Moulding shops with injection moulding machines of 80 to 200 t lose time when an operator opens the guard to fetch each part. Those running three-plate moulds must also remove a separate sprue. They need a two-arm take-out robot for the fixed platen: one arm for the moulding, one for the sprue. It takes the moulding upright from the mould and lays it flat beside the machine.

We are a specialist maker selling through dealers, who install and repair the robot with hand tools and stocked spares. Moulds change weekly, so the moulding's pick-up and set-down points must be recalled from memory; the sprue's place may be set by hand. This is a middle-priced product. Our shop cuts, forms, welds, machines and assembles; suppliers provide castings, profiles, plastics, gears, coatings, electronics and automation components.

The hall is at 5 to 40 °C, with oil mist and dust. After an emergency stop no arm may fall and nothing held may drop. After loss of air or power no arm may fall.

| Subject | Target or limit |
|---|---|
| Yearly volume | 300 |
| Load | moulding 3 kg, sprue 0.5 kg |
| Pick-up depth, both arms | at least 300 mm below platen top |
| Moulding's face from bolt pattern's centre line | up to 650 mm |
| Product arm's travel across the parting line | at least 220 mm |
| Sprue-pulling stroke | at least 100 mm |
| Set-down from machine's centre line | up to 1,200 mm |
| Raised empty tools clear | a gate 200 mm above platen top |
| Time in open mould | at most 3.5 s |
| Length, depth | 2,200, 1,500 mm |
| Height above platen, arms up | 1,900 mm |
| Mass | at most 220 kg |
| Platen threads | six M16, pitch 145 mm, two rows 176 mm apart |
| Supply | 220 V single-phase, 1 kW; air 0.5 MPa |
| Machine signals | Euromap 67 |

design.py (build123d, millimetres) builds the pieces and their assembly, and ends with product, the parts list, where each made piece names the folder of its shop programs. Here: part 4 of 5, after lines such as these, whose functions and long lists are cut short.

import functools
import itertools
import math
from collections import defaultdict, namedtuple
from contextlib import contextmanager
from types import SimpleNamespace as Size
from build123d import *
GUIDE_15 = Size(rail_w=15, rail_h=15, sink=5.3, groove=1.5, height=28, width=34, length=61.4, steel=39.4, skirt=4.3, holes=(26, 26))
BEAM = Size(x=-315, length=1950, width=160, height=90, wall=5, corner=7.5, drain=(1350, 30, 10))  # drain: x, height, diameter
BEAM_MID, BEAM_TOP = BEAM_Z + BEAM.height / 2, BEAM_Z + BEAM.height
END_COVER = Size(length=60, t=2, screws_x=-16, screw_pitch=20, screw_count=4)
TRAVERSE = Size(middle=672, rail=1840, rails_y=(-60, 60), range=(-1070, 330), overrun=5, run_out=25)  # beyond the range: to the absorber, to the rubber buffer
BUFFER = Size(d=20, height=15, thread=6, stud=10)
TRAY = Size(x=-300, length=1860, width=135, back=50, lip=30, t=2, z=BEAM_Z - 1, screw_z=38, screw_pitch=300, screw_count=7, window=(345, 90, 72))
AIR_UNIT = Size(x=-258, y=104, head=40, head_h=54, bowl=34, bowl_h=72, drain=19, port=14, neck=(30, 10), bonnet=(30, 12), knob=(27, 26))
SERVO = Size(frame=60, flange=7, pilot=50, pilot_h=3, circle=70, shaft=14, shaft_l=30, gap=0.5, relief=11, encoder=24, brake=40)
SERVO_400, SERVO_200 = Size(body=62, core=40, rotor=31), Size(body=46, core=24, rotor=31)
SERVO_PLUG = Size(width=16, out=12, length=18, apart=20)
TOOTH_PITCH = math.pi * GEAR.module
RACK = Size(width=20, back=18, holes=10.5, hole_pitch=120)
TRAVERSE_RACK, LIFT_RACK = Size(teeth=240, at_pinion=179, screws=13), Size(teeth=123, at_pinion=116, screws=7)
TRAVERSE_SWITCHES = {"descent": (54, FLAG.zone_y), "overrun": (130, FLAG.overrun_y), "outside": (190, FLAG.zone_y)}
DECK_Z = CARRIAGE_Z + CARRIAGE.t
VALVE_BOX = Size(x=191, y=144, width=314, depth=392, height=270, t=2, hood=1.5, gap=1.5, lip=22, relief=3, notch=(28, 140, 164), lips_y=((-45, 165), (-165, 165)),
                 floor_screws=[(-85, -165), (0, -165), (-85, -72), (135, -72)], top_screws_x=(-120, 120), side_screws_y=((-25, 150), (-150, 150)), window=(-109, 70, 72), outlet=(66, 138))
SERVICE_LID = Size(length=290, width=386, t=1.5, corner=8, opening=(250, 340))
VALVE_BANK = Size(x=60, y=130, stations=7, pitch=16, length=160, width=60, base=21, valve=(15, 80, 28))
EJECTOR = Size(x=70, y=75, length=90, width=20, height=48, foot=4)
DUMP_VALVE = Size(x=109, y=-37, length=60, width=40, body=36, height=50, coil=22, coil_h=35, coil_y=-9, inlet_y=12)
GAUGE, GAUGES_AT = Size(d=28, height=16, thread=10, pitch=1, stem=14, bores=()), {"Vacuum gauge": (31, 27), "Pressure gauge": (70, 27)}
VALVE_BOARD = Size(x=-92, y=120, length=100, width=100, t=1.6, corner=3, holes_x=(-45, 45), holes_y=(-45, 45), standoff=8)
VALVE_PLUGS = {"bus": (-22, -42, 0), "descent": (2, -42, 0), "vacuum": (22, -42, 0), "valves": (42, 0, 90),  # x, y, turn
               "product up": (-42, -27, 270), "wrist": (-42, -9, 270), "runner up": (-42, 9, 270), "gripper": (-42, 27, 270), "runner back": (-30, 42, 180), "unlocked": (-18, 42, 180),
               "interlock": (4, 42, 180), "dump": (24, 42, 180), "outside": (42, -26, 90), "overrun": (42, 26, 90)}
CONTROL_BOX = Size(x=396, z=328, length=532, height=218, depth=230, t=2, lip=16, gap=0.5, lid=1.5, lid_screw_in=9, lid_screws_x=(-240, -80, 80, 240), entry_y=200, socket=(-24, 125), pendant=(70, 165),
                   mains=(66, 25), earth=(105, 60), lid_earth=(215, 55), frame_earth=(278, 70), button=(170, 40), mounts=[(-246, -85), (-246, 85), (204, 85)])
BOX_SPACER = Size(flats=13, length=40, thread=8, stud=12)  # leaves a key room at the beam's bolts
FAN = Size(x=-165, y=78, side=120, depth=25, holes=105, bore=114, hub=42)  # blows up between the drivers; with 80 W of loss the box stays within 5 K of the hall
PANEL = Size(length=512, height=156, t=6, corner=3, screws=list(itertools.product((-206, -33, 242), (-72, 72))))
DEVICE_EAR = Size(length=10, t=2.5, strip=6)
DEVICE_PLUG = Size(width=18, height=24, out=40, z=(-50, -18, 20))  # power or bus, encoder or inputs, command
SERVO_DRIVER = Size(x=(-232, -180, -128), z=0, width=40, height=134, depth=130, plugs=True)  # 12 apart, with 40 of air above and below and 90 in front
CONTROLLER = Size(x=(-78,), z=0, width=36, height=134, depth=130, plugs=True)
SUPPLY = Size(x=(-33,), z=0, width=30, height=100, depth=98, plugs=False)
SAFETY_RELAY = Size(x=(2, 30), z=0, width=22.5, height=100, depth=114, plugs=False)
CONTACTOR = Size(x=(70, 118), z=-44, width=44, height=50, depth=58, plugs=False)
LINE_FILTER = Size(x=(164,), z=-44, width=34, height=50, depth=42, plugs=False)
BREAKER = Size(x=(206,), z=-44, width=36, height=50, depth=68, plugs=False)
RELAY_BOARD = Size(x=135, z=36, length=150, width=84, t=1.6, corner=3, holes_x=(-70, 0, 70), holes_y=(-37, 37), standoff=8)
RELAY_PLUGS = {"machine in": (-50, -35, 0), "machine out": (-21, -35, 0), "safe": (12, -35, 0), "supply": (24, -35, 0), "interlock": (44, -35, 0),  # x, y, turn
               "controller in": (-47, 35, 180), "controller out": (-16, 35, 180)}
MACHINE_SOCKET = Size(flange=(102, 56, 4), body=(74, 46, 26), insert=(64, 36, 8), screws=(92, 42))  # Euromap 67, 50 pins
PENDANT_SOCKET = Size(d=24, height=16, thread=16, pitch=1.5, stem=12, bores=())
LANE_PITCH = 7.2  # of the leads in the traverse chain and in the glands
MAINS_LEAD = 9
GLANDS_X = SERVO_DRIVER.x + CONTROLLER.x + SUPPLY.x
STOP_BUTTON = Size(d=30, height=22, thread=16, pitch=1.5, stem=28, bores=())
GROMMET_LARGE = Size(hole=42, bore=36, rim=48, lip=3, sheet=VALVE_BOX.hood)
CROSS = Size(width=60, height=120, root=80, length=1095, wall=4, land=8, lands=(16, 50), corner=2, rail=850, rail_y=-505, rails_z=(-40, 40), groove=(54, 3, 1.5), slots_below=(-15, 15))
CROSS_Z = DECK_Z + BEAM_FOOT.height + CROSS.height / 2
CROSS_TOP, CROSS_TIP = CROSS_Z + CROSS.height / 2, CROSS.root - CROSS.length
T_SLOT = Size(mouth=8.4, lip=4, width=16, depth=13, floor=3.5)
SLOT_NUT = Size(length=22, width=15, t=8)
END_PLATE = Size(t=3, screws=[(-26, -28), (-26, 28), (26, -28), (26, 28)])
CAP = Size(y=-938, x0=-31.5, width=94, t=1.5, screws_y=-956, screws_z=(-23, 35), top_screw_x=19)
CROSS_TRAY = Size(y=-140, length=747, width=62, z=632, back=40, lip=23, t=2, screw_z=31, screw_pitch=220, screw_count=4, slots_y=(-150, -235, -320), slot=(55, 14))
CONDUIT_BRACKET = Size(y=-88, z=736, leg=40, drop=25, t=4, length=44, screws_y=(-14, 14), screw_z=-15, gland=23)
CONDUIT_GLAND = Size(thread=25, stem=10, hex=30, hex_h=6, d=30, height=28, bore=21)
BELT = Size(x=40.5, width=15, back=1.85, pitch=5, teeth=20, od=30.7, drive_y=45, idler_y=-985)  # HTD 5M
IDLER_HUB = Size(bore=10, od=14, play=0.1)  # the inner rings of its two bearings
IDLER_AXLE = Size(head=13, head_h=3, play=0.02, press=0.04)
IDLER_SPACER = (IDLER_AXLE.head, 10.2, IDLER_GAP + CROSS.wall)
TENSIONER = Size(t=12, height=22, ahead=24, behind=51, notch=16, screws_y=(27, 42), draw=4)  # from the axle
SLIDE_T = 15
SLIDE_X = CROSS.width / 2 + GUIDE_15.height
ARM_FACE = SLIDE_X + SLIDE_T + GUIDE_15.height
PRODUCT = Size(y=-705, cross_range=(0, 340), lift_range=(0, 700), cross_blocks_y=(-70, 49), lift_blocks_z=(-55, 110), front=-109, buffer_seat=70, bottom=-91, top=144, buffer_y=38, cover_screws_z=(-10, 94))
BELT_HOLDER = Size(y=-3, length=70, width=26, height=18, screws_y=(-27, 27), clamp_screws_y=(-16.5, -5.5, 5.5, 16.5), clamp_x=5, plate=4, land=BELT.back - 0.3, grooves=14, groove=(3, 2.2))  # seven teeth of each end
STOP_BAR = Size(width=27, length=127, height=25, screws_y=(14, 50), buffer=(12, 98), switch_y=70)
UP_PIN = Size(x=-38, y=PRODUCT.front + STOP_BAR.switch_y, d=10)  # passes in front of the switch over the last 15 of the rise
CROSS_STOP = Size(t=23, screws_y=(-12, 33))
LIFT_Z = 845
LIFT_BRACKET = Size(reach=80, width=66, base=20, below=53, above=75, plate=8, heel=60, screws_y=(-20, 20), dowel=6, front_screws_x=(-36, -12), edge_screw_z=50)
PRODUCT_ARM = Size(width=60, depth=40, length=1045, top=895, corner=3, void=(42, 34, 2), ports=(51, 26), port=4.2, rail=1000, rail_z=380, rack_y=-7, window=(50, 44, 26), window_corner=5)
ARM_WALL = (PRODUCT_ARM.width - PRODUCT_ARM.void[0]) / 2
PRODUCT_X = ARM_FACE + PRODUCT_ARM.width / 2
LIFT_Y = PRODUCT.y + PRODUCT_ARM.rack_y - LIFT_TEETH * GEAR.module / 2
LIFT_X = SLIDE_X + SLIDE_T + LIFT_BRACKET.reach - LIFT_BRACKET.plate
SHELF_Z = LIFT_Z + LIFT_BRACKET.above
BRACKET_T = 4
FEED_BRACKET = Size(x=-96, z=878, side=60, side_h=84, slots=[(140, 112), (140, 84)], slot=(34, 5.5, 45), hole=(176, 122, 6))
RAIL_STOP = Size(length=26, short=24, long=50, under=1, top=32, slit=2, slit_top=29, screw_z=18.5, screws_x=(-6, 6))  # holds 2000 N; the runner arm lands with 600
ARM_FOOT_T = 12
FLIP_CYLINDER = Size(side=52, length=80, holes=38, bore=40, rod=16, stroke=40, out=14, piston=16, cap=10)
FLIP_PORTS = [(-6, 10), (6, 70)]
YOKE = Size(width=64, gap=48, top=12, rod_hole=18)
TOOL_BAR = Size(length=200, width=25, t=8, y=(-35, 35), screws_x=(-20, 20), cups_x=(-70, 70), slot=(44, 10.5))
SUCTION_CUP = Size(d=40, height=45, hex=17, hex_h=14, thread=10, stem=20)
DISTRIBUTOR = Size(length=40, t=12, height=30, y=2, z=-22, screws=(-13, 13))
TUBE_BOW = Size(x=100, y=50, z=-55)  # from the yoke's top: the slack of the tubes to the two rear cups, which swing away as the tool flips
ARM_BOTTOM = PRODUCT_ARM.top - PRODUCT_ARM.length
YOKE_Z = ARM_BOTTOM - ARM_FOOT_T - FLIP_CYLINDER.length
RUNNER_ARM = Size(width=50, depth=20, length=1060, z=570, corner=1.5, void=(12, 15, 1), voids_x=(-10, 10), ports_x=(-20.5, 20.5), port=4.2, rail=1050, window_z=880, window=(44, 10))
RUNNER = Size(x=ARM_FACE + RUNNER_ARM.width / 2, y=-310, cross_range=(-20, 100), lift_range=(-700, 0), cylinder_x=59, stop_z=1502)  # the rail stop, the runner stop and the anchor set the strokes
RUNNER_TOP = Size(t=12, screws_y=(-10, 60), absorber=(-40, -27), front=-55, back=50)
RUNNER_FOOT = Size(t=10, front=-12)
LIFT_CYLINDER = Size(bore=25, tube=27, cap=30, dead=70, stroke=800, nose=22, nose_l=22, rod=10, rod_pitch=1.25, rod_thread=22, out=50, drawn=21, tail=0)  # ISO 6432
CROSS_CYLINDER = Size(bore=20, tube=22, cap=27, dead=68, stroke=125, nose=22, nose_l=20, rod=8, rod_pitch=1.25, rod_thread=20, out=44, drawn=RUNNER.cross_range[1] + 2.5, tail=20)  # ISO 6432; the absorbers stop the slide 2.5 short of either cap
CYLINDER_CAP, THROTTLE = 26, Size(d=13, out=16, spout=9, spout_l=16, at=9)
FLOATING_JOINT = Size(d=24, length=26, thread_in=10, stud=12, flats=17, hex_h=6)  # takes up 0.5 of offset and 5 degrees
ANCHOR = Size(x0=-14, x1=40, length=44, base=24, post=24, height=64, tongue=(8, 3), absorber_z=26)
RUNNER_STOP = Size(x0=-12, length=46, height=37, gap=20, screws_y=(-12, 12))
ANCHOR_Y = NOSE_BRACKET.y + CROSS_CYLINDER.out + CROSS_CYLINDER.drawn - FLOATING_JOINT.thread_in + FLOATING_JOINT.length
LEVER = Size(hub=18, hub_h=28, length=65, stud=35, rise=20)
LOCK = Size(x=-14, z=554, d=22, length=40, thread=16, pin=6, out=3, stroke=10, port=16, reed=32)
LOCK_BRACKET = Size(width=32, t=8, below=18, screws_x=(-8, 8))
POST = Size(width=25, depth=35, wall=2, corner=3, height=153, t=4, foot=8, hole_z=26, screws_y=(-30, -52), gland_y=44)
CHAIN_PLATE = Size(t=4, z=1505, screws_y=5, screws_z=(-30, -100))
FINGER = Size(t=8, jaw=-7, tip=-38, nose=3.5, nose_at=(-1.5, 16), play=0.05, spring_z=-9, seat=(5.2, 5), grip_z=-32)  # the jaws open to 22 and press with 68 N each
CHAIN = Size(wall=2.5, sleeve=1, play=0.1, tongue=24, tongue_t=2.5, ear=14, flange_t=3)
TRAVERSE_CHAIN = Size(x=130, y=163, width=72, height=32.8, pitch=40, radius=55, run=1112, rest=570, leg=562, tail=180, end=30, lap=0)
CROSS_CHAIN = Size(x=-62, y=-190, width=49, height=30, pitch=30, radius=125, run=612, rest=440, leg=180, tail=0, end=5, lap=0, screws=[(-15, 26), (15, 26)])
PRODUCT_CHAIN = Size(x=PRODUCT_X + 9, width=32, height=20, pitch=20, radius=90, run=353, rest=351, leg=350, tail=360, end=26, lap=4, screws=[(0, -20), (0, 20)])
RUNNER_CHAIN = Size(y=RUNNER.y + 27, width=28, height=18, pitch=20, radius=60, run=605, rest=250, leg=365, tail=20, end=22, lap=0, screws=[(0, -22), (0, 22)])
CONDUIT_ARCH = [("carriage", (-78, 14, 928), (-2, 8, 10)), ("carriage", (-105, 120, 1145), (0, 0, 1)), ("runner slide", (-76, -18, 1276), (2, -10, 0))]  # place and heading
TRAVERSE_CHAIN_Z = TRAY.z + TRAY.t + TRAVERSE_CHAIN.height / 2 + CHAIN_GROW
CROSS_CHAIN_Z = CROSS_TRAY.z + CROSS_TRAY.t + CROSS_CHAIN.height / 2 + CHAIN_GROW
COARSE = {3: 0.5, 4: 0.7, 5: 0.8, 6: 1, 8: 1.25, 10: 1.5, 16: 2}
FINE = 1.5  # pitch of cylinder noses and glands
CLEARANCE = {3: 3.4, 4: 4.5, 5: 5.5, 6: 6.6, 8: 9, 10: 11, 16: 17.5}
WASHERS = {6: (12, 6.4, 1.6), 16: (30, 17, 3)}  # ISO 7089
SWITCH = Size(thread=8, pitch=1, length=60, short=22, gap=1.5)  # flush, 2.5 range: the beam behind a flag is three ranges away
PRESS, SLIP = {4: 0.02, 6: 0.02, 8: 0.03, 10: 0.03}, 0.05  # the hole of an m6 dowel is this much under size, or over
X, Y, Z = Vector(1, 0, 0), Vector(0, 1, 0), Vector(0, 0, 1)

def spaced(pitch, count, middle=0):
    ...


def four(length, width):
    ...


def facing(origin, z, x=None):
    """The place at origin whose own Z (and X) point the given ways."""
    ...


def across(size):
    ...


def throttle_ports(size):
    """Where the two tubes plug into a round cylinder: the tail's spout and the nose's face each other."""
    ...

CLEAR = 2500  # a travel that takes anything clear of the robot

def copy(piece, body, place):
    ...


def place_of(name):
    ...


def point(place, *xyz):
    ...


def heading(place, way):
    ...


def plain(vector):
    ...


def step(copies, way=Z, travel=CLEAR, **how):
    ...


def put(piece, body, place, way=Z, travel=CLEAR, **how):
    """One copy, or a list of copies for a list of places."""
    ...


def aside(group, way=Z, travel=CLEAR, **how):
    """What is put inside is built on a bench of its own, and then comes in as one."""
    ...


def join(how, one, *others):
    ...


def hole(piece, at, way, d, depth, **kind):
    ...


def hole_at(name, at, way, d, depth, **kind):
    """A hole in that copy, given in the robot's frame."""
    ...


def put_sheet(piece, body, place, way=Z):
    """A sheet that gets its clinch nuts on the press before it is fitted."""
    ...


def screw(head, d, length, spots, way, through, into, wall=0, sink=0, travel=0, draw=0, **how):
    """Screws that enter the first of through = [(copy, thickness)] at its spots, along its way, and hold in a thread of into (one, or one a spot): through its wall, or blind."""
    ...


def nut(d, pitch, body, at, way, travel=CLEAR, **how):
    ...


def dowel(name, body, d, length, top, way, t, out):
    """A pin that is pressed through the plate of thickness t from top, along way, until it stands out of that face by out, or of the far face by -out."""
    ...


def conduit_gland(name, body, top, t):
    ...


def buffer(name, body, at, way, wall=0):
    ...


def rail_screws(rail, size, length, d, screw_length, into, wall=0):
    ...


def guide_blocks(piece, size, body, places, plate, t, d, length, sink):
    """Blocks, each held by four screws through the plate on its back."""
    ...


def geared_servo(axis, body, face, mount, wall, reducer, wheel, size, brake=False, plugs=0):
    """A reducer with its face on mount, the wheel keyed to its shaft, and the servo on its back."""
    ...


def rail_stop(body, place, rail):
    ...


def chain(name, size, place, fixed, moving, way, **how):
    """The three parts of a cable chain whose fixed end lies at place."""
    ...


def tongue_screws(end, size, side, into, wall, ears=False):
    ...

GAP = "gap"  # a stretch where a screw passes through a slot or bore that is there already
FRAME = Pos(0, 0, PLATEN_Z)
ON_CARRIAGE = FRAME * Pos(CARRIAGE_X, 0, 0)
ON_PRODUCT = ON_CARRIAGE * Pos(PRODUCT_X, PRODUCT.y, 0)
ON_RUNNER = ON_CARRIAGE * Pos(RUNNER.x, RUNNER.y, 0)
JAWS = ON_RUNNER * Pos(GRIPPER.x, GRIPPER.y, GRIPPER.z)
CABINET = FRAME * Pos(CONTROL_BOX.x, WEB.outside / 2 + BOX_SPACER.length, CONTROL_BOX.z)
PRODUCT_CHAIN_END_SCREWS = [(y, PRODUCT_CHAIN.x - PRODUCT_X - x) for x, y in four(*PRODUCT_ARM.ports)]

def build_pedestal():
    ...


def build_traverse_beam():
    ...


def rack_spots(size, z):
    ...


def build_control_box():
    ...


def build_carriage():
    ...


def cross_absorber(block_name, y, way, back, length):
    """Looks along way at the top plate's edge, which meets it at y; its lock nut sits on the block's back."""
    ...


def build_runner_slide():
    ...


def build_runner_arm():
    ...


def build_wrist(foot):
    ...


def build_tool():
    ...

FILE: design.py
def build_product_arm():
    body, a = "product arm", PRODUCT_ARM
    bottom = ON_PRODUCT * Pos(0, 0, ARM_BOTTOM)
    arm = put("Product arm", body, bottom)
    rail = put("Product rail", body, ON_PRODUCT * facing((-a.width / 2, 0, a.rail_z), -X, Z), -X)
    rail_screws(rail, GUIDE_15, a.rail, 4, 16, arm, ARM_WALL)
    bar = put("Lift rack", body, ON_PRODUCT * facing((a.width / 2, a.rack_y, LIFT_Z - LIFT_RACK.at_pinion * TOOTH_PITCH), X, Z), X)
    screw("Cap", 5, 20, rack_spots(LIFT_RACK, RACK.width), -Z, [(bar, RACK.width)], arm, ARM_WALL, sink=8.5)
    foot = put("Arm foot", body, bottom * Pos(0, 0, -ARM_FOOT_T), -Z)
    screw("Cap", 5, 20, [(x, y, 0) for x, y in four(*a.ports)], Z, [(foot, ARM_FOOT_T)], arm, sink=5.5)
    hole("Arm foot", (UP_PIN.x, UP_PIN.y, 0), Z, UP_PIN.d - PRESS[UP_PIN.d], ARM_FOOT_T, reamed=True)
    join("press", foot, put("Dowel 10x60", body, place_of(foot) * Pos(UP_PIN.x, UP_PIN.y, 0), -Z))
    put("Product arm grommet", body, bottom * facing((0, a.depth / 2, a.window[0]), -Y, Z), Y)
    build_wrist(foot)
    manifold = put("Vacuum distributor", body, ON_PRODUCT * Pos(YOKE.width / 2, DISTRIBUTOR.y, YOKE_Z + DISTRIBUTOR.z), X)
    screw("Button", 4, 20, [(DISTRIBUTOR.t, y, 0) for y in DISTRIBUTOR.screws], -X, [(manifold, DISTRIBUTOR.t)], "Wrist yoke-1", (YOKE.width - YOKE.gap) / 2)
    build_tool()


def build_product_slide():
    body, p = "product slide", PRODUCT
    slide = put("Product slide", body, ON_CARRIAGE * Pos(SLIDE_X, p.y, CROSS_Z))
    on_slide = place_of(slide)
    guide_blocks("Guide block 15", GUIDE_15, body, [on_slide * facing((-GUIDE_15.height, y, z), X) for y in p.cross_blocks_y for z in CROSS.rails_z], slide, SLIDE_T, 4, 14, 5.5)
    guide_blocks("Guide block 15", GUIDE_15, body, [on_slide * facing((SLIDE_T + GUIDE_15.height, 0, z), -X, Z) for z in p.lift_blocks_z], slide, SLIDE_T, 4, 14, 5.5)
    holder = put("Belt holder", body, on_slide * Pos(0, BELT_HOLDER.y, BELT.od / 2), -X)
    screw("Cap", 5, 20, [(SLIDE_T, BELT_HOLDER.y + y, (BELT.od - BELT_HOLDER.height) // 2) for y in BELT_HOLDER.screws_y], -X, [(slide, SLIDE_T)], holder, sink=5.5)
    bar = put("Stop bar", body, on_slide * Pos(0, p.front, p.bottom - STOP_BAR.height), -Z)
    screw("Cap", 6, 35, [(SLIDE_T / 2, y, 0) for y in STOP_BAR.screws_y], Z, [(bar, STOP_BAR.height)], slide)
    buffer(bar, body, (*STOP_BAR.buffer, 0), -Z)
    back = point(place_of(bar), 0, STOP_BAR.switch_y, STOP_BAR.height / 2)
    hole_at(bar, back, X, SWITCH.thread, STOP_BAR.width, pitch=SWITCH.pitch)
    put("Proximity switch", body, facing(back + X * (PRODUCT_X + UP_PIN.x - UP_PIN.d / 2 - SWITCH.gap - SLIDE_X), -X), -X)
    nut(SWITCH.thread, SWITCH.pitch, body, back, -X)
    buffer(slide, body, (SLIDE_T / 2, p.buffer_seat, 0), Y)  # toward the runner slide
    buffer(slide, body, (SLIDE_T / 2, p.buffer_y, p.top), Z)
    with aside("product arm", -Z):
        build_product_arm()
    rail_stop("product arm", on_slide * facing((ARM_FACE - SLIDE_X, 0, p.top + BUFFER.height + TRAVERSE.overrun + RAIL_STOP.length / 2), -X, Z), "Product rail-1")
    b = LIFT_BRACKET
    base_z, heel_z = b.base / 2 - b.below, 1.5 * b.base - b.below - b.heel
    for y in b.screws_y:
        dowel(slide, body, b.dowel, 20, point(ON_CARRIAGE, SLIDE_X + SLIDE_T, LIFT_Y + y, LIFT_Z + (base_z + heel_z) / 2), -X, SLIDE_T, 8)
        hole("Lift bracket", (b.plate - b.reach, y, (base_z + heel_z) / 2), X, b.dowel + SLIP, b.base, reamed=True)
    with aside("lift drive", path=[X * 9, -Y * CLEAR]):
        bracket = put("Lift bracket", body, ON_CARRIAGE * Pos(LIFT_X, LIFT_Y, LIFT_Z))
        geared_servo("Lift", body, place_of(bracket) * facing((0, 0, 0), -X), bracket, b.plate, "Lift reducer", "Lift pinion", SERVO_400, brake=True, plugs=-90)
    for z, wall in ((base_z, 0), (heel_z, b.base)):
        screw("Cap", 6, 20, [(0, LIFT_Y - p.y + y, LIFT_Z - CROSS_Z + z) for y in b.screws_y], X, [(slide, SLIDE_T)], bracket, wall, sink=7)
    feed = put_sheet("Feed bracket", body, ON_CARRIAGE * Pos(FEED_BRACKET.x, LIFT_Y - b.width / 2, FEED_BRACKET.z), -Y)
    screw("Button", 5, 16, [(LIFT_X + x - FEED_BRACKET.x, -BRACKET_T, LIFT_Z + base_z - FEED_BRACKET.z) for x in b.front_screws_x], Y, [(feed, BRACKET_T)], bracket)
    screw("Button", 4, 12, [(LIFT_X + b.plate / 2 - FEED_BRACKET.x, -BRACKET_T, LIFT_Z + b.edge_screw_z - FEED_BRACKET.z)], Y, [(feed, BRACKET_T)], bracket)
    guard = put_sheet("Pinion guard", body, ON_CARRIAGE * Pos(SLIDE_X, p.y + p.front, SHELF_Z), -Y)
    screw("Button", 5, 16, [(SLIDE_T / 2, -BRACKET_T, CROSS_Z + z - SHELF_Z) for z in p.cover_screws_z], Y, [(guard, BRACKET_T)], slide)
    screw("Button", 4, 12, [(LIFT_X + b.plate / 2 - SLIDE_X, LIFT_Y - p.y - p.front + y, BRACKET_T) for y in b.screws_y], -Z, [(guard, BRACKET_T)], bracket)


def fit_arms():
    axis, beam = ON_CARRIAGE * Pos(0, 0, CROSS_Z), "Crosswise beam-1"
    top = ON_CARRIAGE * Pos(0, ANCHOR_Y + ANCHOR.length / 2, CROSS_TOP)
    put("Slot nut", "carriage", top * facing((0, 0, -T_SLOT.lip), -Z), -Y)
    with aside("runner unit", -Y):
        build_runner_slide()
        build_runner_arm()
        with aside("anchor", Y):
            anchor = put("Rod anchor", "carriage", ON_CARRIAGE * Pos(0, ANCHOR_Y, CROSS_TOP))
            cross_absorber(anchor, RUNNER.y + RUNNER_TOP.back + RUNNER.cross_range[1], -Y, ANCHOR_Y + ANCHOR.length, ANCHOR.length)
    hole_at(anchor, place_of("Floating joint-1").position, Y, CROSS_CYLINDER.rod, FLOATING_JOINT.stud + 3, through=False, pitch=CROSS_CYLINDER.rod_pitch)
    hole("Rod anchor", (0, ANCHOR.length / 2, ANCHOR.base), -Z, CLEARANCE[8], ANCHOR.base + ANCHOR.tongue[1])
    put("Clamp lever", "carriage", top * facing((0, 0, ANCHOR.base), Z, Y))
    front, s = RUNNER.y + RUNNER_TOP.front + RUNNER.cross_range[0], RUNNER_STOP
    seat = ON_CARRIAGE * Pos(0, front - s.gap - s.length / 2, CROSS_TOP)
    nuts = [put("Slot nut", "carriage", seat * facing((0, y, -T_SLOT.lip), -Z), -Y) for y in s.screws_y[::-1]]
    with aside("runner stop", -Y):
        stop = put("Runner stop", "carriage", seat)
        cross_absorber(stop, front, Y, front - s.gap - s.length, s.length)
    screw("Cap", 8, 35, [(0, y, s.height) for y in s.screws_y[::-1]], -Z, [(stop, s.height), (GAP, T_SLOT.lip)], nuts, SLOT_NUT.t, sink=14)
    with aside("product unit", -Y):
        build_product_slide()
    seat = ON_CARRIAGE * Pos(0, PRODUCT.y + PRODUCT.front - BRACKET_T + PRODUCT.cross_range[0] - TRAVERSE.overrun - BUFFER.height, CROSS_TOP)
    nuts = [put("Slot nut", "carriage", seat * facing((0, y, -T_SLOT.lip), -Z), -Y) for y in CROSS_STOP.screws_y[::-1]]
    with aside("crosswise stop", -Y):
        stop = put("Crosswise stop", "carriage", seat)
        buffer(stop, "carriage", (SLIDE_X + SLIDE_T / 2, 0, CROSS_STOP.t / 2), Y)
    screw("Cap", 8, 35, [(0, y, CROSS_STOP.t) for y in CROSS_STOP.screws_y[::-1]], -Z, [(stop, CROSS_STOP.t), (GAP, T_SLOT.lip)], nuts, SLOT_NUT.t)
    inside = axis * facing((CROSS.width / 2 - CROSS.wall, BELT.idler_y, 0), X)
    with aside("idler", -Y):
        block_nut = put("Tension block", "carriage", axis * Pos(CROSS.width / 2 - CROSS.wall, BELT.idler_y, 0))
        hole("Tension block", (0, 0, 0), -X, IDLER_HUB.bore - IDLER_AXLE.play - IDLER_AXLE.press, TENSIONER.t, reamed=True)
        put("Idler spacer", "carriage", inside, X)
        step([copy(piece, body, inside * Pos(0, 0, IDLER_SPACER[2])) for piece, body in (("Idler", "idler"), ("Idler hub", "carriage"))], X)
        join("press", block_nut, put("Idler axle", "carriage", inside * Pos(0, 0, -TENSIONER.t), X))
    for washer in put("Washer M6", "carriage", [axis * facing((CROSS.width / 2, BELT.idler_y + y, 0), X) for y in TENSIONER.screws_y], X):
        screw("Cap", 6, 16, [(0, 0, WASHERS[6][2])], -Z, [(washer, WASHERS[6][2]), (GAP, CROSS.wall)], block_nut, TENSIONER.t)
    for y, turn, way in ((CROSS.root, 180, Y), (CROSS_TIP, 0, -Y)):
        plate = put("Beam end plate", "carriage", axis * Pos(0, y, 0) * Rot(0, 0, turn), way)
        screw("Button", 4, 10, [(x, -END_PLATE.t, z) for x, z in END_PLATE.screws], Y, [(plate, END_PLATE.t)], beam)
    ahead = BELT.idler_y - TENSIONER.ahead - CROSS_TIP
    screw("Cap", 5, 16, [(CROSS.width / 2 - CROSS.wall - TENSIONER.t / 2, -END_PLATE.t, 0)], Y, [(plate, END_PLATE.t), (GAP, ahead)], block_nut, draw=TENSIONER.draw)  # draws the belt tight; the two screws in the slot then clamp the block
    put("Timing belt", "carriage", axis * Pos(BELT.x, (BELT.drive_y + BELT.idler_y) / 2, 0), in_place="threaded")  # one open end is fed round both wheels
    clamp = put("Belt clamp", "product slide", place_of("Belt holder-1") * Pos(0, 0, BELT_HOLDER.land), path=[Z * 1, Y * 140, X * CLEAR])
    screw("Cap", 4, 14, [(-BELT_HOLDER.clamp_x, y, BELT_HOLDER.plate) for y in BELT_HOLDER.clamp_screws_y], -Z, [(clamp, BELT_HOLDER.plate)], "Belt holder-1")


def fit_chains():
    beam, side = "Crosswise beam-1", -CROSS.width / 2
    tray = put_sheet("Crosswise tray", "carriage", ON_CARRIAGE * facing((side, CROSS_TRAY.y, CROSS_TRAY.z), Z, Y), -X)
    screw("Button", 5, 10, [(x, CROSS_TRAY.t, CROSS_TRAY.screw_z) for x in spaced(CROSS_TRAY.screw_pitch, CROSS_TRAY.screw_count, -CROSS_TRAY.length // 2)], -Y, [(tray, CROSS_TRAY.t)], beam, CROSS.land)
    b = CONDUIT_BRACKET
    angle = put("Conduit bracket", "carriage", ON_CARRIAGE * Pos(side, b.y, b.z), -X)
    conduit_gland(angle, "carriage", (-b.gland, 0, 0), b.t)
    screw("Button", 5, 12, [(-b.t, y, b.screw_z) for y in b.screws_y], X, [(angle, b.t)], beam, CROSS.land)

    size = TRAVERSE_CHAIN
    run, _, end = chain("Traverse", size, FRAME * Pos(size.x, size.y, TRAVERSE_CHAIN_Z), "frame", "carriage", X)
    tongue_screws(run, size, -1, "Traverse tray-1", TRAY.t)
    tongue_screws(end, size, 1, "Valve box-1", VALVE_BOX.t, ears=True)

    size = CROSS_CHAIN
    run, _, end = chain("Crosswise", size, ON_CARRIAGE * facing((size.x, size.y, CROSS_CHAIN_Z), Z, -Y), "carriage", "product slide", -Y)
    tongue_screws(run, size, -1, tray, CROSS_TRAY.t)
    screw("Button", 4, 10, [(CHAIN.flange_t, *spot) for spot in size.screws], -X, [(end, CHAIN.flange_t)], "Feed bracket-1", BRACKET_T)

    size = PRODUCT_CHAIN
    run, _, end = chain("Product", size, ON_CARRIAGE * facing((size.x + 2 * size.radius, PRODUCT.y, SHELF_Z + BRACKET_T), -X, Z), "product slide", "product arm", Z)
    screw("Button", 4, 10, [(CHAIN.flange_t, *spot) for spot in size.screws], -X, [(run, CHAIN.flange_t)], "Pinion guard-1", BRACKET_T)
    for spot in PRODUCT_CHAIN_END_SCREWS:
        screw("Button", 5, 16, [(CHAIN.flange_t, *spot)], -X, [(end, CHAIN.flange_t)], "Product arm-1")

    size = RUNNER_CHAIN
    run, _, end = chain("Runner", size, place_of("Post head-1") * facing((0, 0, POST.t), X, Z), "runner slide", "runner arm", Z)
    screw("Button", 4, 8, [(CHAIN.flange_t, *spot) for spot in size.screws], -X, [(run, CHAIN.flange_t)], "Post head-1", POST.t)
    tongue_screws(end, size, -1, "Chain plate-1", CHAIN_PLATE.t)


def fit_covers():
    box, beam = VALVE_BOX, "Crosswise beam-1"
    hood = put("Valve box hood", "carriage", place_of("Valve box-1"))
    hole("Valve box hood", (-box.width / 2, *box.outlet), X, GROMMET_LARGE.hole, box.hood)
    put("Large grommet", "carriage", place_of(hood) * facing((-box.width / 2, *box.outlet), X), -X)
    lid = put("Valve box lid", "carriage", place_of(hood) * Pos(0, 0, box.height))
    screw("Button", 4, 8, [(x, y, SERVICE_LID.t) for x in box.top_screws_x for y in across(box.depth - box.lip - 3 * box.t)], -Z, [(lid, SERVICE_LID.t), (hood, box.hood)], "Valve box-1", box.t)
    for side, ys in zip((-1, 1), box.side_screws_y):
        screw("Button", 4, 6, [(side * box.width / 2, y, (box.lip + 3 * box.t) / 2) for y in ys], X * -side, [(hood, box.hood)], "Valve box-1", box.t)
    with aside("end cap", -Y):  # TIG corner seams, ground flush
        corner = ON_CARRIAGE * Pos(CAP.x0, CAP.y, CROSS_Z)
        band = put("Cap band", "carriage", corner * Pos(CAP.t, 0, 0))
        cheek = put("Cap cheek", "carriage", corner, -X)
        join("weld", band, cheek, put("Cap far cheek", "carriage", corner * Pos(CAP.width - CAP.t, 0, 0), X))
    screw("Button", 4, 8, [(0, CAP.screws_y - CAP.y, z) for z in CAP.screws_z], X, [(cheek, CAP.t)], beam, CROSS.land)
    screw("Button", 4, 8, [(CROSS.width / 2 + CAP.top_screw_x, CAP.screws_y - CAP.y, CROSS.height / 2 + CAP.t)], -Z, [(band, CAP.t)], beam, CROSS.land)
    cover = put("Beam end cover", "frame", FRAME * Pos(BEAM.x + BEAM.length, 0, BEAM_MID), X)
    for side in (-1, 1):
        spots = [(END_COVER.screws_x, side * (BEAM.width / 2 + END_COVER.t), z) for z in spaced(END_COVER.screw_pitch, END_COVER.screw_count)]
        screw("Button", 5, 10, spots, Y * -side, [(cover, END_COVER.t)], "Traverse beam-1", BEAM.wall)
    put("Sprue", "runner arm", JAWS * facing((0, 0, FINGER.grip_z), Y), -Z)


build_pedestal()
build_traverse_beam()
build_control_box()
build_carriage()
fit_arms()
fit_chains()
fit_covers()


# ---------------------------------------------------------------- cables and air tubes
Station = namedtuple("Station", "body at way")
SHEATH, AIR_TUBE, GREEN_YELLOW = "black rubber", "#1f56b0 plastic", "#6aa32a plastic"
BEND = 3.3  # a lead's bend radius, in diameters
DEVICE_FRONT = CONTROL_BOX.t + PANEL.t + SERVO_DRIVER.depth + DEVICE_PLUG.out
to = dict  # the next corner of a lead: the coordinates that change


def station(body, frame, at, way):
    return Station(body, point(frame, at), heading(frame, Vector(way).normalized()))


class Lead(list):
    """A row of stations, laid from corner to corner."""

    def __init__(self, d, finish, stations):
        super().__init__(stations)
        self.d, self.finish = d, finish

    def run(self, frame, *moves):
        body, corners = self[-1].body, [self[-1].at]
        for move in moves:
            corners.append(point(frame, *[move.get(axis, now) for axis, now in zip("xyz", point(frame.inverse(), corners[-1]))]))
        ways = [(b - a).normalized() for a, b in zip(corners, corners[1:])]
        for move, corner, before, after in zip(moves, corners[1:], ways, ways[1:]):
            radius, turn, inward = move.get("r", BEND * self.d), math.radians(before.get_angle(after)), before.cross(after).cross(before).normalized()
            centre, steps = corner - before * radius * math.tan(turn / 2) + inward * radius, math.ceil(turn / 0.6)
            for sin, cos in ((math.sin(turn * k / steps), math.cos(turn * k / steps)) for k in range(steps + 1)):
                self.append(Station(body, centre + (before * sin - inward * cos) * radius, before * cos + inward * sin))
        self.append(Station(body, corners[-1], ways[-1]))
        return self

    def other_end(self):
        return Lead(self.d, self.finish, [s._replace(way=-s.way) for s in self[::-1]])


def lead(d, finish, body, frame, at, *moves):
    first = Vector(*[moves[0].get(axis, now) for axis, now in zip("xyz", at)])
    return Lead(d, finish, [station(body, frame, at, first - Vector(at))]).run(frame, *moves)


def trunk(body, frame, at, *moves):
    """The centre line of a bundle."""
    return lead(0, None, body, frame, at, *moves)


def alongside(stations, radius, angle=0):
    """One lead of a bundle; the angle counts from +Y."""
    way = stations[0].way
    offset, moved = (Y * radius).rotate(Axis((0, 0, 0), way), angle), []
    for s in stations:
        if way.cross(s.way).length > 0.001:
            offset = offset.rotate(Axis((0, 0, 0), way.cross(s.way)), way.get_angle(s.way))
        way = s.way
        moved.append(s._replace(at=s.at + offset))
    return moved


def through_chain(name, size, fixed, moving):
    place, bend, r = place_of(f"{name} chain-1"), f"{name.lower()} chain bend", size.radius
    arc = [station(bend, place * Pos(size.run, 0, r) * Rot(0, -turn, 0), (0, 0, -r), X) for turn in range(0, 181, 45)]
    return [station(fixed, place, (0, 0, 0), X), *arc, station(moving, place_of(f"{name} chain end-1"), (0, 0, 0), -X)]

def relay_plug(name):
    return plain(point(CABINET.inverse() * place_of("Relay board-1"), *RELAY_PLUGS[name][:2], RELAY_BOARD.t))


def device_plug(x, number, aside_by=0):
    return x + aside_by, DEVICE_FRONT, DEVICE_PLUG.z[number]


def cabinet_wiring():
    box, top = CONTROL_BOX, SERVO_DRIVER.height / 2
    panel, end, floor = box.t + PANEL.t, box.length / 2, -box.height / 2
    (stop_relay, guard_relay), drivers, controller = SAFETY_RELAY.x, SERVO_DRIVER.x, CONTROLLER.x[0] + CONTROLLER.width / 2

    def front(size, z, number=0):
        return size.x[number], panel + size.depth + DEVICE_EAR.strip, z

    def wire(d, at, *moves, finish=SHEATH):
        return lead(d, finish, "frame", CABINET, at, *moves)

    def bridge(d, start, out, stop):
        return wire(d, start, to(y=out), to(x=stop[0], z=stop[2]), to(y=stop[1]))

    def to_socket(x, y, z=-80):
        return to(z=z), to(x=box.socket[0] + x, y=box.socket[1] + y), to(z=floor + MACHINE_SOCKET.insert[2])

    below, pendant = -SAFETY_RELAY.height / 2, floor + PENDANT_SOCKET.stem
    return [
        wire(MAINS_LEAD, (BREAKER.x[0] - 8, box.mains[0], BREAKER.z + BREAKER.height / 2), to(z=box.mains[1]), to(x=end + 80), to(x=300, y=-25, z=-35, r=40), to(x=214, y=-50, z=-83, r=80),
             to(x=54, y=-75, z=-193, r=200), to(x=-6, z=-box.z)).other_end(),
        wire(3, (230, *box.mains), to(y=box.earth[0]), to(z=box.earth[1]), to(x=end - 12), finish=GREEN_YELLOW),
        wire(3, (end - 6, box.earth[0] + 4, box.earth[1]), to(y=140), to(z=0), to(x=box.lid_earth[0], y=195), to(z=box.lid_earth[1]), to(y=box.depth - 10.5), finish=GREEN_YELLOW),
        wire(3, (end + 2.75, *box.earth), to(x=box.frame_earth[0] + 4), to(y=80), to(x=box.frame_earth[0], y=0, z=box.frame_earth[1]), to(y=3.75 - BOX_SPACER.length), finish=GREEN_YELLOW),
        wire(3, (SUPPLY.x[0], 98, -SUPPLY.height / 2), to(z=-64), to(x=GLANDS_X[-1] - LANE_PITCH / 2, y=box.entry_y), to(z=floor - 45), to(x=-88), to(y=FAN.y + 40, z=floor - FAN.depth / 2), to(x=FAN.x + FAN.side / 2)),
        # 220 V
        bridge(5, front(BREAKER, -56), 105, front(LINE_FILTER, -56)),
        bridge(5, front(LINE_FILTER, -44), 95, front(CONTACTOR, -56, 1)),
        bridge(6, front(CONTACTOR, -44, 1), 95, front(CONTACTOR, -56)),
        bridge(4, front(LINE_FILTER, -30), 145, front(SUPPLY, -30)),
        wire(5, front(CONTACTOR, -40), to(y=120), to(z=top + 20), to(x=drivers[-1]), to(z=top)),
        *[wire(5, (a, y, top), to(z=top + 20), to(x=b), to(z=top)) for a, b, y in zip(drivers, drivers[1:], (120, 100))],
        # 24 V and the stop circuit
        bridge(4, front(SUPPLY, 0), 160, relay_plug("supply")),
        bridge(3, front(SUPPLY, 28), 142, front(SAFETY_RELAY, 28)),
        wire(3, (SUPPLY.x[0] + 5, 100, SUPPLY.height / 2), to(z=top - 5), to(x=controller)),
        bridge(4, front(SAFETY_RELAY, -16), 144, front(SAFETY_RELAY, -16, 1)),
        *[wire(3, (x, y, CONTACTOR.z + CONTACTOR.height / 2), to(z=-8), to(x=guard_relay + SAFETY_RELAY.width / 2)) for x, y in zip(CONTACTOR.x, (54, 62))],
        wire(3, relay_plug("safe"), to(y=48), to(z=CONTACTOR.z + CONTACTOR.height / 2)),
        wire(5, (end - STOP_BUTTON.stem, *box.button), to(x=150), to(x=stop_relay, z=14), to(y=front(SAFETY_RELAY, 0)[1])),
        wire(4, (box.pendant[0] - 4, box.pendant[1], pendant), to(z=-72), to(x=stop_relay, y=70), to(z=below)),
        wire(4, (stop_relay, 108, below), *to_socket(-22, -12, -66)),
        wire(5, (guard_relay, 100, below), *to_socket(4, -12)),
        wire(3, (guard_relay, 86, -below), to(z=top - 5), to(x=controller)),
        # Signals
        wire(5, relay_plug("machine in"), to(y=190), *to_socket(-8, 10, -84)),
        wire(5, relay_plug("machine out"), to(y=150), *to_socket(22, 4, -78)),
        wire(5, relay_plug("controller in"), to(y=72), to(x=60, z=top - 8), to(x=controller)),
        wire(4, relay_plug("controller out"), to(y=58), to(x=60, z=top - 8), to(x=controller)),
        *[bridge(3, device_plug(a, 2, 4), DEVICE_FRONT + 11, device_plug(b, 2, -4)) for a, b in zip(drivers, drivers[1:] + CONTROLLER.x)],
        wire(5, (box.pendant[0] + 4, box.pendant[1], pendant), to(z=-60), to(x=20, y=216), to(x=CONTROLLER.x[0] + 5, z=DEVICE_PLUG.z[2]), to(y=DEVICE_FRONT)),
    ]


def on_carriage(name, *at):
    return point(ON_CARRIAGE.inverse() * place_of(name), *at)


def servo_plug(axis, which):
    return on_carriage(f"{axis} servo encoder-1", SERVO.frame / 2 + SERVO_PLUG.out, across(SERVO_PLUG.apart)[which], SERVO.encoder / 2)


def valve_port(number, which=0):
    v = VALVE_BANK
    return on_carriage("Valve bank-1", spaced(v.pitch, v.stations)[number], across(v.pitch)[which], v.base + v.valve[2] + THROTTLE.at)


def valve_plug(name):
    return on_carriage("Valve board-1", *VALVE_PLUGS[name][:2], VALVE_BOARD.t)


def switch_tail(number):
    return on_carriage(f"Proximity switch-{number}", 0, 0, SWITCH.length)


def down_to(end, height):
    """Over a port or plug that looks up, and into it."""
    return to(x=end.X, y=end.Y, z=height), to(z=end.Z)


def cables():
    here, lane_y = ON_CARRIAGE, TRAVERSE_CHAIN.y
    outlet, gland, post_gland = on_carriage("Large grommet-1", 0, 0, 0), on_carriage("Conduit gland-2", 0, 0, CONDUIT_GLAND.height), on_carriage("Conduit gland-1", 0, 0, CONDUIT_GLAND.height)

    traverse = trunk("frame", FRAME, (TRAY.x + TRAY.window[0], lane_y, TRAY.z - 40), to(z=TRAVERSE_CHAIN_Z, r=30), to(x=TRAVERSE_CHAIN.x))[:-1]
    traverse = Lead(8, None, traverse + through_chain("Traverse", TRAVERSE_CHAIN, "frame", "carriage")).run(here, to(x=VALVE_BOX.x + VALVE_BOX.window[0]), to(z=DECK_Z + 24))

    crosswise = trunk("carriage", here, (outlet.X + 12, outlet.Y - 8.5, outlet.Z), to(x=-41, r=40), to(y=110, z=630, r=60), to(y=-60, r=60), to(x=CROSS_CHAIN.x, y=-120, z=CROSS_CHAIN_Z, r=60), to(y=CROSS_CHAIN.y))[:-1]
    crosswise += through_chain("Crosswise", CROSS_CHAIN, "carriage", "product slide")

    wrist = crosswise + trunk("product slide", here, (CROSS_CHAIN.x, LIFT_Y - 10, 900), to(y=LIFT_Y + 34, r=27), to(x=10, r=60), to(x=100, y=LIFT_Y + 8, z=SHELF_Z + 14, r=60), to(x=205, r=30), to(x=255, y=PRODUCT.y, r=27),
                              to(z=875, r=27), to(x=PRODUCT_CHAIN.x + 2 * PRODUCT_CHAIN.radius, r=27), to(z=SHELF_Z))[:-1]
    wrist = Lead(8, None, wrist + through_chain("Product", PRODUCT_CHAIN, "product slide", "product arm"))
    wrist.run(here, to(z=830), to(x=PRODUCT_X, z=730), to(z=ARM_BOTTOM + PRODUCT_ARM.window[0] - 5), to(y=PRODUCT.y + 30))

    conduit = [station("carriage", here, gland, Z), *[station(body, here, at, way) for body, at, way in CONDUIT_ARCH], station("runner slide", here, post_gland, -Z)]
    runner = trunk("carriage", here, (outlet.X + 12, outlet.Y + 8.5, outlet.Z), to(x=-59, r=55), to(y=110, z=636, r=60), to(x=gland.X, y=gland.Y, r=80), to(z=gland.Z))[:-1]
    runner += [*conduit, station("runner slide", here, post_gland - Z * 45, -Z)]

    gripper = trunk("runner slide", here, tuple(post_gland - Z * 100), to(z=on_carriage("Post tube-1", 0, 0, POST.hole_z).Z, r=18), to(y=RUNNER_CHAIN.y, r=18), to(z=880))
    gripper = Lead(6, None, gripper + through_chain("Runner", RUNNER_CHAIN, "runner slide", "runner arm"))
    high = RUNNER_ARM.z + RUNNER_ARM.window_z
    gripper.run(ON_RUNNER, to(z=high + 30), to(x=RUNNER_ARM.voids_x[0], y=0, z=high - 20), to(z=RUNNER_ARM.z - RUNNER_FOOT.t))

    def in_lane(number, d, finish=SHEATH, onward=()):
        return Lead(d, finish, [*alongside(traverse, spaced(LANE_PITCH, 9)[number]), *onward])

    def to_cabinet(cable, unit, which, *moves):
        """On from the tray's window, through a gland and into a plug of a driver or of the controller."""
        x, sag = GLANDS_X[unit] + across(LANE_PITCH)[which], CONTROL_BOX.height / 2 + 56 + 9 * unit
        return cable.other_end().run(CABINET, to(z=-sag, r=60), to(x=x, y=CONTROL_BOX.entry_y), *(moves or (to(z=DEVICE_PLUG.z[which]), to(y=DEVICE_FRONT))))

    def from_valve_box(cable, end, height=690):
        return cable.other_end().run(here, to(x=75), *down_to(end, height))

    def to_wrist(d, finish, angle, port, out, start):
        return from_valve_box(Lead(d, finish, alongside(wrist, 3.8, angle)).run(here, to(y=port.Y + out), to(x=port.X, z=port.Z), to(y=port.Y)), start)

    def to_runner(d, finish, place, start, *moves, onward=()):
        return from_valve_box(Lead(d, finish, [*alongside(runner, 6.8 * (place < 9), 360 / 9 * place), *onward]).run(here, *moves), start)

    leads = cabinet_wiring()
    for which, d in enumerate((6.5, 6)):  # each servo's power lead and encoder lead
        cross, along, lift = (servo_plug(axis, which) for axis in ("Crosswise", "Traverse", "Lift"))
        leads += [
            to_cabinet(in_lane(which, d).run(here, to(z=765), *down_to(cross, 765 + 10 * which)), 0, which),
            to_cabinet(in_lane(2 + which, d).run(here, to(z=along.Z), to(x=along.X), to(y=along.Y)), 1, which),
            to_cabinet(in_lane(4 + which, d, onward=[station("carriage", here, (82, outlet.Y - 10 + 6 * which, 680), Z), *alongside(crosswise, 8, 100 + 160 * which)])
                       .run(here, to(y=lift.Y + 42), to(z=952), *down_to(lift, 952)), 2, which),
        ]

    bank, ejector, dump = on_carriage("Valve bank-1", 0, 0, 0), on_carriage("Vacuum ejector-1", 0, 0, EJECTOR.height), on_carriage("Dump valve-1", 0, 0, VALVE_BANK.base / 2)
    dial, pressure_dial = (on_carriage(f"{gauge}-1", side * GAUGE.thread / 2, 0, 3 - GAUGE.stem) for gauge, side in zip(GAUGES_AT, (-1, 1)))
    inlet, coil = (on_carriage("Dump valve-1", 0, y, DUMP_VALVE.height + z) for y, z in ((DUMP_VALVE.inlet_y, 0), (DUMP_VALVE.coil_y, DUMP_VALVE.coil_h)))
    interlock, bank_front = relay_plug("interlock"), bank.Y - VALVE_BANK.width / 2
    regulator = point(FRAME.inverse() * place_of("Air regulator-1"), AIR_UNIT.head / 2 + AIR_UNIT.port, 0, -AIR_UNIT.head_h / 2)
    leads += [  # bus and air to the valve box, and what runs inside it
        to_cabinet(in_lane(6, 6).run(here, to(z=660), *down_to(valve_plug("bus"), 660)), 3, 0),
        to_cabinet(in_lane(8, 6).run(here, to(z=640), to(x=55, y=230, z=672), to(y=285), *down_to(valve_plug("interlock"), 672)), 4, 1, to(z=-20), to(x=interlock[0], z=interlock[2]), to(y=interlock[1])),
        lead(8, "black plastic", "carriage", here, tuple(dump - X * DUMP_VALVE.length / 2), to(x=valve_port(0).X + 6), to(y=bank_front)),  # to the zone that is vented
        lead(8, "black plastic", "carriage", here, tuple(dump + Vector(18, DUMP_VALVE.width / 2, 0)), to(y=bank_front)),  # from the inlet's tee to the zone that stays live
        lead(3, SHEATH, "carriage", here, tuple(coil), to(z=705), *down_to(valve_plug("dump"), 705)),
        in_lane(7, 8, "black plastic").run(here, to(z=676), *down_to(inlet, 676))
        .other_end().run(FRAME, to(z=355), to(x=-60), to(x=-160, y=regulator.Y, z=regulator.Z), to(x=regulator.X)),
        to_cabinet(lead(3, SHEATH, "frame", FRAME, (AIR_UNIT.x + 18, AIR_UNIT.y + 30, regulator.Z), to(x=-160), to(x=-60, z=340), to(x=20), to(z=320)).other_end(), 3, 1),  # pressure switch
        lead(6, SHEATH, "carriage", here, tuple(valve_plug("valves")), to(z=bank.Z + 38), to(x=valve_port(0).X - VALVE_BANK.valve[0] / 2)),
        lead(6, AIR_TUBE, "carriage", here, tuple(valve_port(6)), to(z=672), *down_to(ejector + X * 25, 672)),
        lead(3, SHEATH, "carriage", here, tuple(ejector - X * 25), to(z=650), *down_to(valve_plug("vacuum"), 650)),
        *[lead(3, SHEATH, "carriage", here, tuple(switch_tail(number)), to(z=610 + 5 * number), to(x=115 + 10 * number, y=100), *down_to(valve_plug(name), 610 + 5 * number))
          for number, name in enumerate(TRAVERSE_SWITCHES, 1)],
        lead(4, AIR_TUBE, "carriage", here, tuple(dial), to(x=200), to(y=165), to(x=ejector.X), to(y=ejector.Y - EJECTOR.width / 2)),
        lead(4, AIR_TUBE, "carriage", here, tuple(pressure_dial), to(x=dump.X + 10), to(y=dump.Y - DUMP_VALVE.width / 2)),
    ]

    manifold, up = on_carriage("Vacuum distributor-1", DISTRIBUTOR.t / 2, DISTRIBUTOR.length / 2, 0), switch_tail(5)
    flip_ports = [on_carriage("Flip cylinder-1", x, FLIP_CYLINDER.side / 2 + THROTTLE.at, z) for x, z in FLIP_PORTS]
    leads += [  # product arm
        to_wrist(6, AIR_TUBE, 0, manifold + Z * 10, 52, ejector),
        to_wrist(4, AIR_TUBE, 100, flip_ports[0], 28, valve_port(0, 0)),
        to_wrist(4, AIR_TUBE, 180, flip_ports[1], 20, valve_port(0, 1)),
        to_wrist(4, SHEATH, 260, on_carriage("Flip cylinder-1", 16, FLIP_CYLINDER.side / 2, 30), 36, valve_plug("wrist")),
        from_valve_box(Lead(3, SHEATH, alongside(crosswise, 7.5, 180)).run(here, to(y=PRODUCT.y - 45), to(x=-78, z=860), to(y=PRODUCT.y - 100), to(x=90), to(z=up.Z - 22), to(x=up.X - 22), to(y=up.Y, z=up.Z), to(x=up.X)), valve_plug("product up")),
    ]
    for number, (side, z) in enumerate(((-1, -10), (1, -10), (-1, 0), (1, 0)), 1):  # one tube to each cup
        if side < 0:
            tube = lead(4, AIR_TUBE, "product arm", here, tuple(manifold + Z * z), to(y=manifold.Y + 16), to(x=PRODUCT_X - 35))
        else:
            tube = Lead(4, AIR_TUBE, [station("product arm", here, manifold + Vector(DISTRIBUTOR.t / 2, -DISTRIBUTOR.length / 2, z), X)])
        if number > len(TOOL_BAR.cups_x):
            tube.append(station("product arm", ON_PRODUCT, (side * TUBE_BOW.x, TUBE_BOW.y, YOKE_Z + TUBE_BOW.z), -Z))
        tube.append(station("tool", place_of(f"Cup holder-{number}"), (0, 0, SUCTION_CUP.stem), -Z))
        leads.append(tube)

    (lift_tail, lift_nose), (cross_tail, cross_nose) = ([on_carriage(f"Runner {name} cylinder-1", port) for port in throttle_ports(size)] for name, size in (("lift", LIFT_CYLINDER), ("cross", CROSS_CYLINDER)))
    lock, up, jaws, elbow = on_carriage("Lock cylinder-1", 0, -LOCK.d / 2 - THROTTLE.at, LOCK.port), switch_tail(4), on_carriage("Jaw switch-1", 0, 0, SWITCH.short), on_carriage("Push-in elbow-1", THROTTLE.spout_l, 0, THROTTLE.spout_l)
    lock_reed = on_carriage("Lock cylinder-1", 0, 1 - LOCK.d / 2, LOCK.reed)
    tied = RUNNER.y - LIFT_CYLINDER.tube / 2 - 3
    reed = on_carriage("Runner cross cylinder-1", 0, CROSS_CYLINDER.tube / 2 + 1.5, CYLINDER_CAP + CROSS_CYLINDER.stroke + 8)
    leads += [  # runner arm
        Lead(CONDUIT_GLAND.bore, SHEATH, conduit),
        Lead(12, SHEATH, through_chain("Runner", RUNNER_CHAIN, "runner slide", "runner arm")),  # braided sleeve
        to_runner(6, AIR_TUBE, 0, valve_port(1, 0), to(z=875), to(x=-33, y=-264, z=826, r=40), to(y=-373), to(x=lift_tail.X), to(y=tied), to(z=1395), to(y=lift_tail.Y, z=1435), to(z=lift_tail.Z)),
        to_runner(6, AIR_TUBE, 3, valve_port(1, 1), to(z=870), to(x=-39, y=-262, z=819, r=40), to(y=-380), to(x=lift_nose.X), to(y=lift_nose.Y), to(z=lift_nose.Z)),
        to_runner(4, AIR_TUBE, 1, valve_port(2, 0), to(z=880), to(x=-27, y=-262, z=833, r=30), to(y=-375), to(x=cross_tail.X, y=-420, z=cross_tail.Z), to(y=cross_tail.Y)),
        to_runner(4, AIR_TUBE, 2, valve_port(2, 1), to(z=870), to(x=-27, y=-262, z=cross_nose.Z, r=30), to(y=-345), to(x=cross_nose.X), to(y=cross_nose.Y)),
        to_runner(4, AIR_TUBE, 5, valve_port(3), to(z=835), to(x=lock.X), to(z=790), to(y=lock.Y, z=650), to(z=lock.Z)),
        to_runner(3, SHEATH, 6, valve_plug("runner up"), to(z=828), to(x=up.X - 10), to(z=690), *down_to(up, 660)),
        to_runner(3, SHEATH, 7, valve_plug("unlocked"), to(z=822), to(x=lock.X + 8), to(z=790), to(y=lock_reed.Y, z=650), *down_to(lock_reed, 600)),
        to_runner(3, SHEATH, 8, valve_plug("runner back"), to(z=885), to(x=-27, y=-262, z=840, r=30), to(y=-350), *down_to(reed, 840)),
        to_runner(4, AIR_TUBE, 4, valve_port(5), to(z=elbow.Z - 35), *down_to(elbow, elbow.Z - 35), onward=alongside(gripper, 1.5, 180)),
        to_runner(3, SHEATH, 9, valve_plug("gripper"), to(z=500), to(x=jaws.X - 30, y=jaws.Y - 50, z=jaws.Z + 20), to(y=jaws.Y + 14, z=jaws.Z), to(x=jaws.X), to(y=jaws.Y), onward=alongside(gripper, 2)),
    ]
    return [{"d": cable.d, "finish": cable.finish, "through": [[s.body, plain(s.at), plain(s.way)] for s in cable]} for cable in leads]


# ---------------------------------------------------------------- parts lists
WHITE, GREY, BRIGHT, BLACK = "#e4e6ea paint", "#b3bcc2 paint", "anodised aluminium", "#1d1d20 anodised"
MADE = {  # (material, finish): pieces
    ("mild steel S235", WHITE): ["Riser base", "Riser shell", "Riser top", "Pedestal foot", "Pedestal web", "Pedestal rear web", "Pedestal short strap", "Pedestal long strap", "Pedestal flange",
                                 "Traverse beam", "Nose band", "Nose cheek", "Nut bar", "Rail pad", "Rack pad", "Absorber lug", "Post foot", "Post tube", "Post head"],
    ("mild steel S235", "zinc steel"): ["Switch flag", "Outside flag", "Striker", "Shaft end plate", "Beam end plate", "Tension block", "Belt clamp", "Chain plate"],
    ("steel DC01", WHITE): ["Beam end cover", "Traverse tray", "Control box", "Control box hood", "Control box lid"],
    ("aluminium 5052-H32", WHITE): ["Pinion guard", "Feed bracket"],
    ("steel DC01", GREY): ["Valve box", "Valve box hood", "Valve box lid", "Cap cheek", "Cap far cheek", "Cap band", "Crosswise tray"],
    ("steel C45", "steel"): ["Traverse rack", "Lift rack"],
    ("steel C45", "blackened steel"): ["Traverse pinion", "Lift pinion", "Idler axle", "Idler spacer"],
    ("alloy steel 42CrMo4", "nickel"): ["Gripper finger", "Gripper piston"],
    ("aluminium 6063-T6", BRIGHT): ["Crosswise beam", "Product arm", "Runner arm"],
    ("aluminium 6063-T6", BLACK): ["Conduit bracket"],
    ("aluminium 6061-T6", BLACK): ["Carriage plate", "Beam foot", "Product slide", "Runner slide", "Runner top plate", "Nose bracket", "Runner stop", "Rail stop", "Lift bracket", "Wrist yoke", "Flip block"],
    ("aluminium 6061-T6", BRIGHT): ["End stop", "Crosswise stop", "Mounting panel", "Reducer cup", "Crosswise motor mount", "Belt holder", "Stop bar", "Arm foot", "Wrist clevis", "Wrist link", "Tool plate", "Tool bar",
                                    "Runner guide plate", "Runner bottom plate", "Runner foot", "Rod anchor", "Lock bracket", "Gripper bar", "Gripper head", "Gripper body"],
    ("spring steel", "steel"): ["Piston spring", "Jaw spring"],
}


def stud(d, pitch, z0, z1):
    return [{"male": True, "d": d, "pitch": pitch, "from": [0, 0, z0], "to": [0, 0, z1]}]


def panel_stud(size):
    return stud(size.thread, size.pitch, 0, -size.stem)


def rod_stud(size):
    return stud(size.rod, size.rod_pitch, size.rod_thread - size.out, -size.out)


STEEL, ALLOY, PLASTIC, RUBBER = ("steel", "stainless steel"), ("aluminium", "aluminium"), ("PA6-GF30", "black plastic"), ("rubber NBR", "black rubber")
CASE = ("PC-ABS V0", "dark grey plastic")
BOUGHT = {  # what is ordered: its parts as (piece, (material, finish), grams, threads that no screw makes)
    "profile rail HGR20, 1840 long": [("Traverse rail", STEEL, 4060)],
    "profile rail HGR15, 850 long": [("Crosswise rail", STEEL, 1230)],
    "profile rail HGR15, 1000 long": [("Product rail", STEEL, 1450)],
    "profile rail HGR15, 1050 long": [("Runner rail", STEEL, 1520)],
    "linear guide ball block HGH20CA, size 20, with wipers": [("Guide block 20", STEEL, 300)],
    "linear guide ball block HGH15CA, size 15, with wipers": [("Guide block 15", STEEL, 180)],
    "AC servo motor 400 W 220 V 2.8 A, 1.27 N m, 3000 rpm, high inertia, 17-bit absolute encoder": [("Traverse servo stator", ALLOY, 780), ("Traverse servo rotor", STEEL, 410), ("Traverse servo encoder", PLASTIC, 90)],
    "AC servo motor 200 W 220 V 1.6 A, 0.64 N m, 3000 rpm, 17-bit absolute encoder": [("Crosswise servo stator", ALLOY, 500), ("Crosswise servo rotor", STEEL, 210), ("Crosswise servo encoder", PLASTIC, 90)],
    "AC servo motor 400 W 220 V 2.8 A, 1.27 N m, 3000 rpm, 17-bit absolute encoder, 24 V holding brake 1.5 N m":
        [("Lift servo stator", ALLOY, 720), ("Lift servo rotor", STEEL, 340), ("Lift servo encoder", PLASTIC, 90), ("Lift servo brake", ALLOY, 450)],
    "planetary reducer PLE60, 5:1, sealed, clamping input": [("Reducer housing", ALLOY, 520), ("Reducer input", STEEL, 100), ("Reducer output", STEEL, 330)],
    "planetary reducer PLE60, 10:1, sealed, clamping input": [("Lift reducer housing", ALLOY, 520), ("Lift reducer input", STEEL, 100), ("Lift reducer output", STEEL, 330)],
    "parallel key DIN 6885 A 5x5x25": [("Parallel key", STEEL, 5)],
    "timing pulley HTD 5M, 20 teeth, keyed bore 14": [("Drive pulley", ALLOY, 45)],
    "toothed idler pulley HTD 5M, 20 teeth, on two sealed ball bearings, bore 10": [("Idler", ALLOY, 40), ("Idler hub", STEEL, 11)],
    "open-ended timing belt HTD 5M, 15 wide, steel cords, cut to 2160": [("Timing belt", ("rubber CR", "black rubber"), 131)],
    "self-lubricating flanged bush 10 x 12 x 9, bore 10.05 to 10.10 once pressed in": [("Wrist bush", ("acetal (POM)", "dark grey plastic"), 0.7)],
    "self-lubricating bush 8 x 10 x 14, bore 8.05 to 8.10 once pressed in": [("Link bush", ("acetal (POM)", "dark grey plastic"), 0.6)],
    "floating joint M8x1.25 for a piston rod": [("Floating joint", ("steel", "nickel"), 55, stud(CROSS_CYLINDER.rod, CROSS_CYLINDER.rod_pitch, 0, -FLOATING_JOINT.stud))],
    "slot nut M8 for slot 8": [("Slot nut", STEEL, 16)],
    "clamp lever M8x35": [("Clamp lever", ("zinc", "black paint"), 70, stud(8, COARSE[8], 0, -LEVER.stud))],
    "rubber buffer 20 x 15 with M6 stud": [("Rubber buffer", RUBBER, 12, stud(BUFFER.thread, COARSE[BUFFER.thread], 0, -BUFFER.stud))],
    "air cylinder ISO 6432, bore 25, stroke 800, cushioned, with two exhaust throttles":
        [("Runner lift cylinder", ("stainless steel 304", "stainless steel"), 720, stud(LIFT_CYLINDER.nose, FINE, 0, -LIFT_CYLINDER.nose_l)), ("Runner lift cylinder rod", ("steel", "chrome"), 580, rod_stud(LIFT_CYLINDER))],
    "air cylinder ISO 6432, bore 20, stroke 125, cushioned, with two exhaust throttles and a reed switch at the tail":
        [("Runner cross cylinder", ("aluminium", BLACK), 220, stud(CROSS_CYLINDER.nose, FINE, 0, -CROSS_CYLINDER.nose_l)), ("Runner cross cylinder rod", ("steel", "chrome"), 95, rod_stud(CROSS_CYLINDER))],
    "compact air cylinder, bore 40, stroke 40, with two exhaust throttles and two reed switches": [("Flip cylinder", ALLOY, 350), ("Flip cylinder rod", ("steel", "chrome"), 140)],
    "air lock cylinder, bore 12, stroke 10, spring extended, with reed switch": [("Lock cylinder", ALLOY, 45, stud(LOCK.thread, FINE, 0, -LOCK_BRACKET.t)), ("Lock pin", STEEL, 14)],
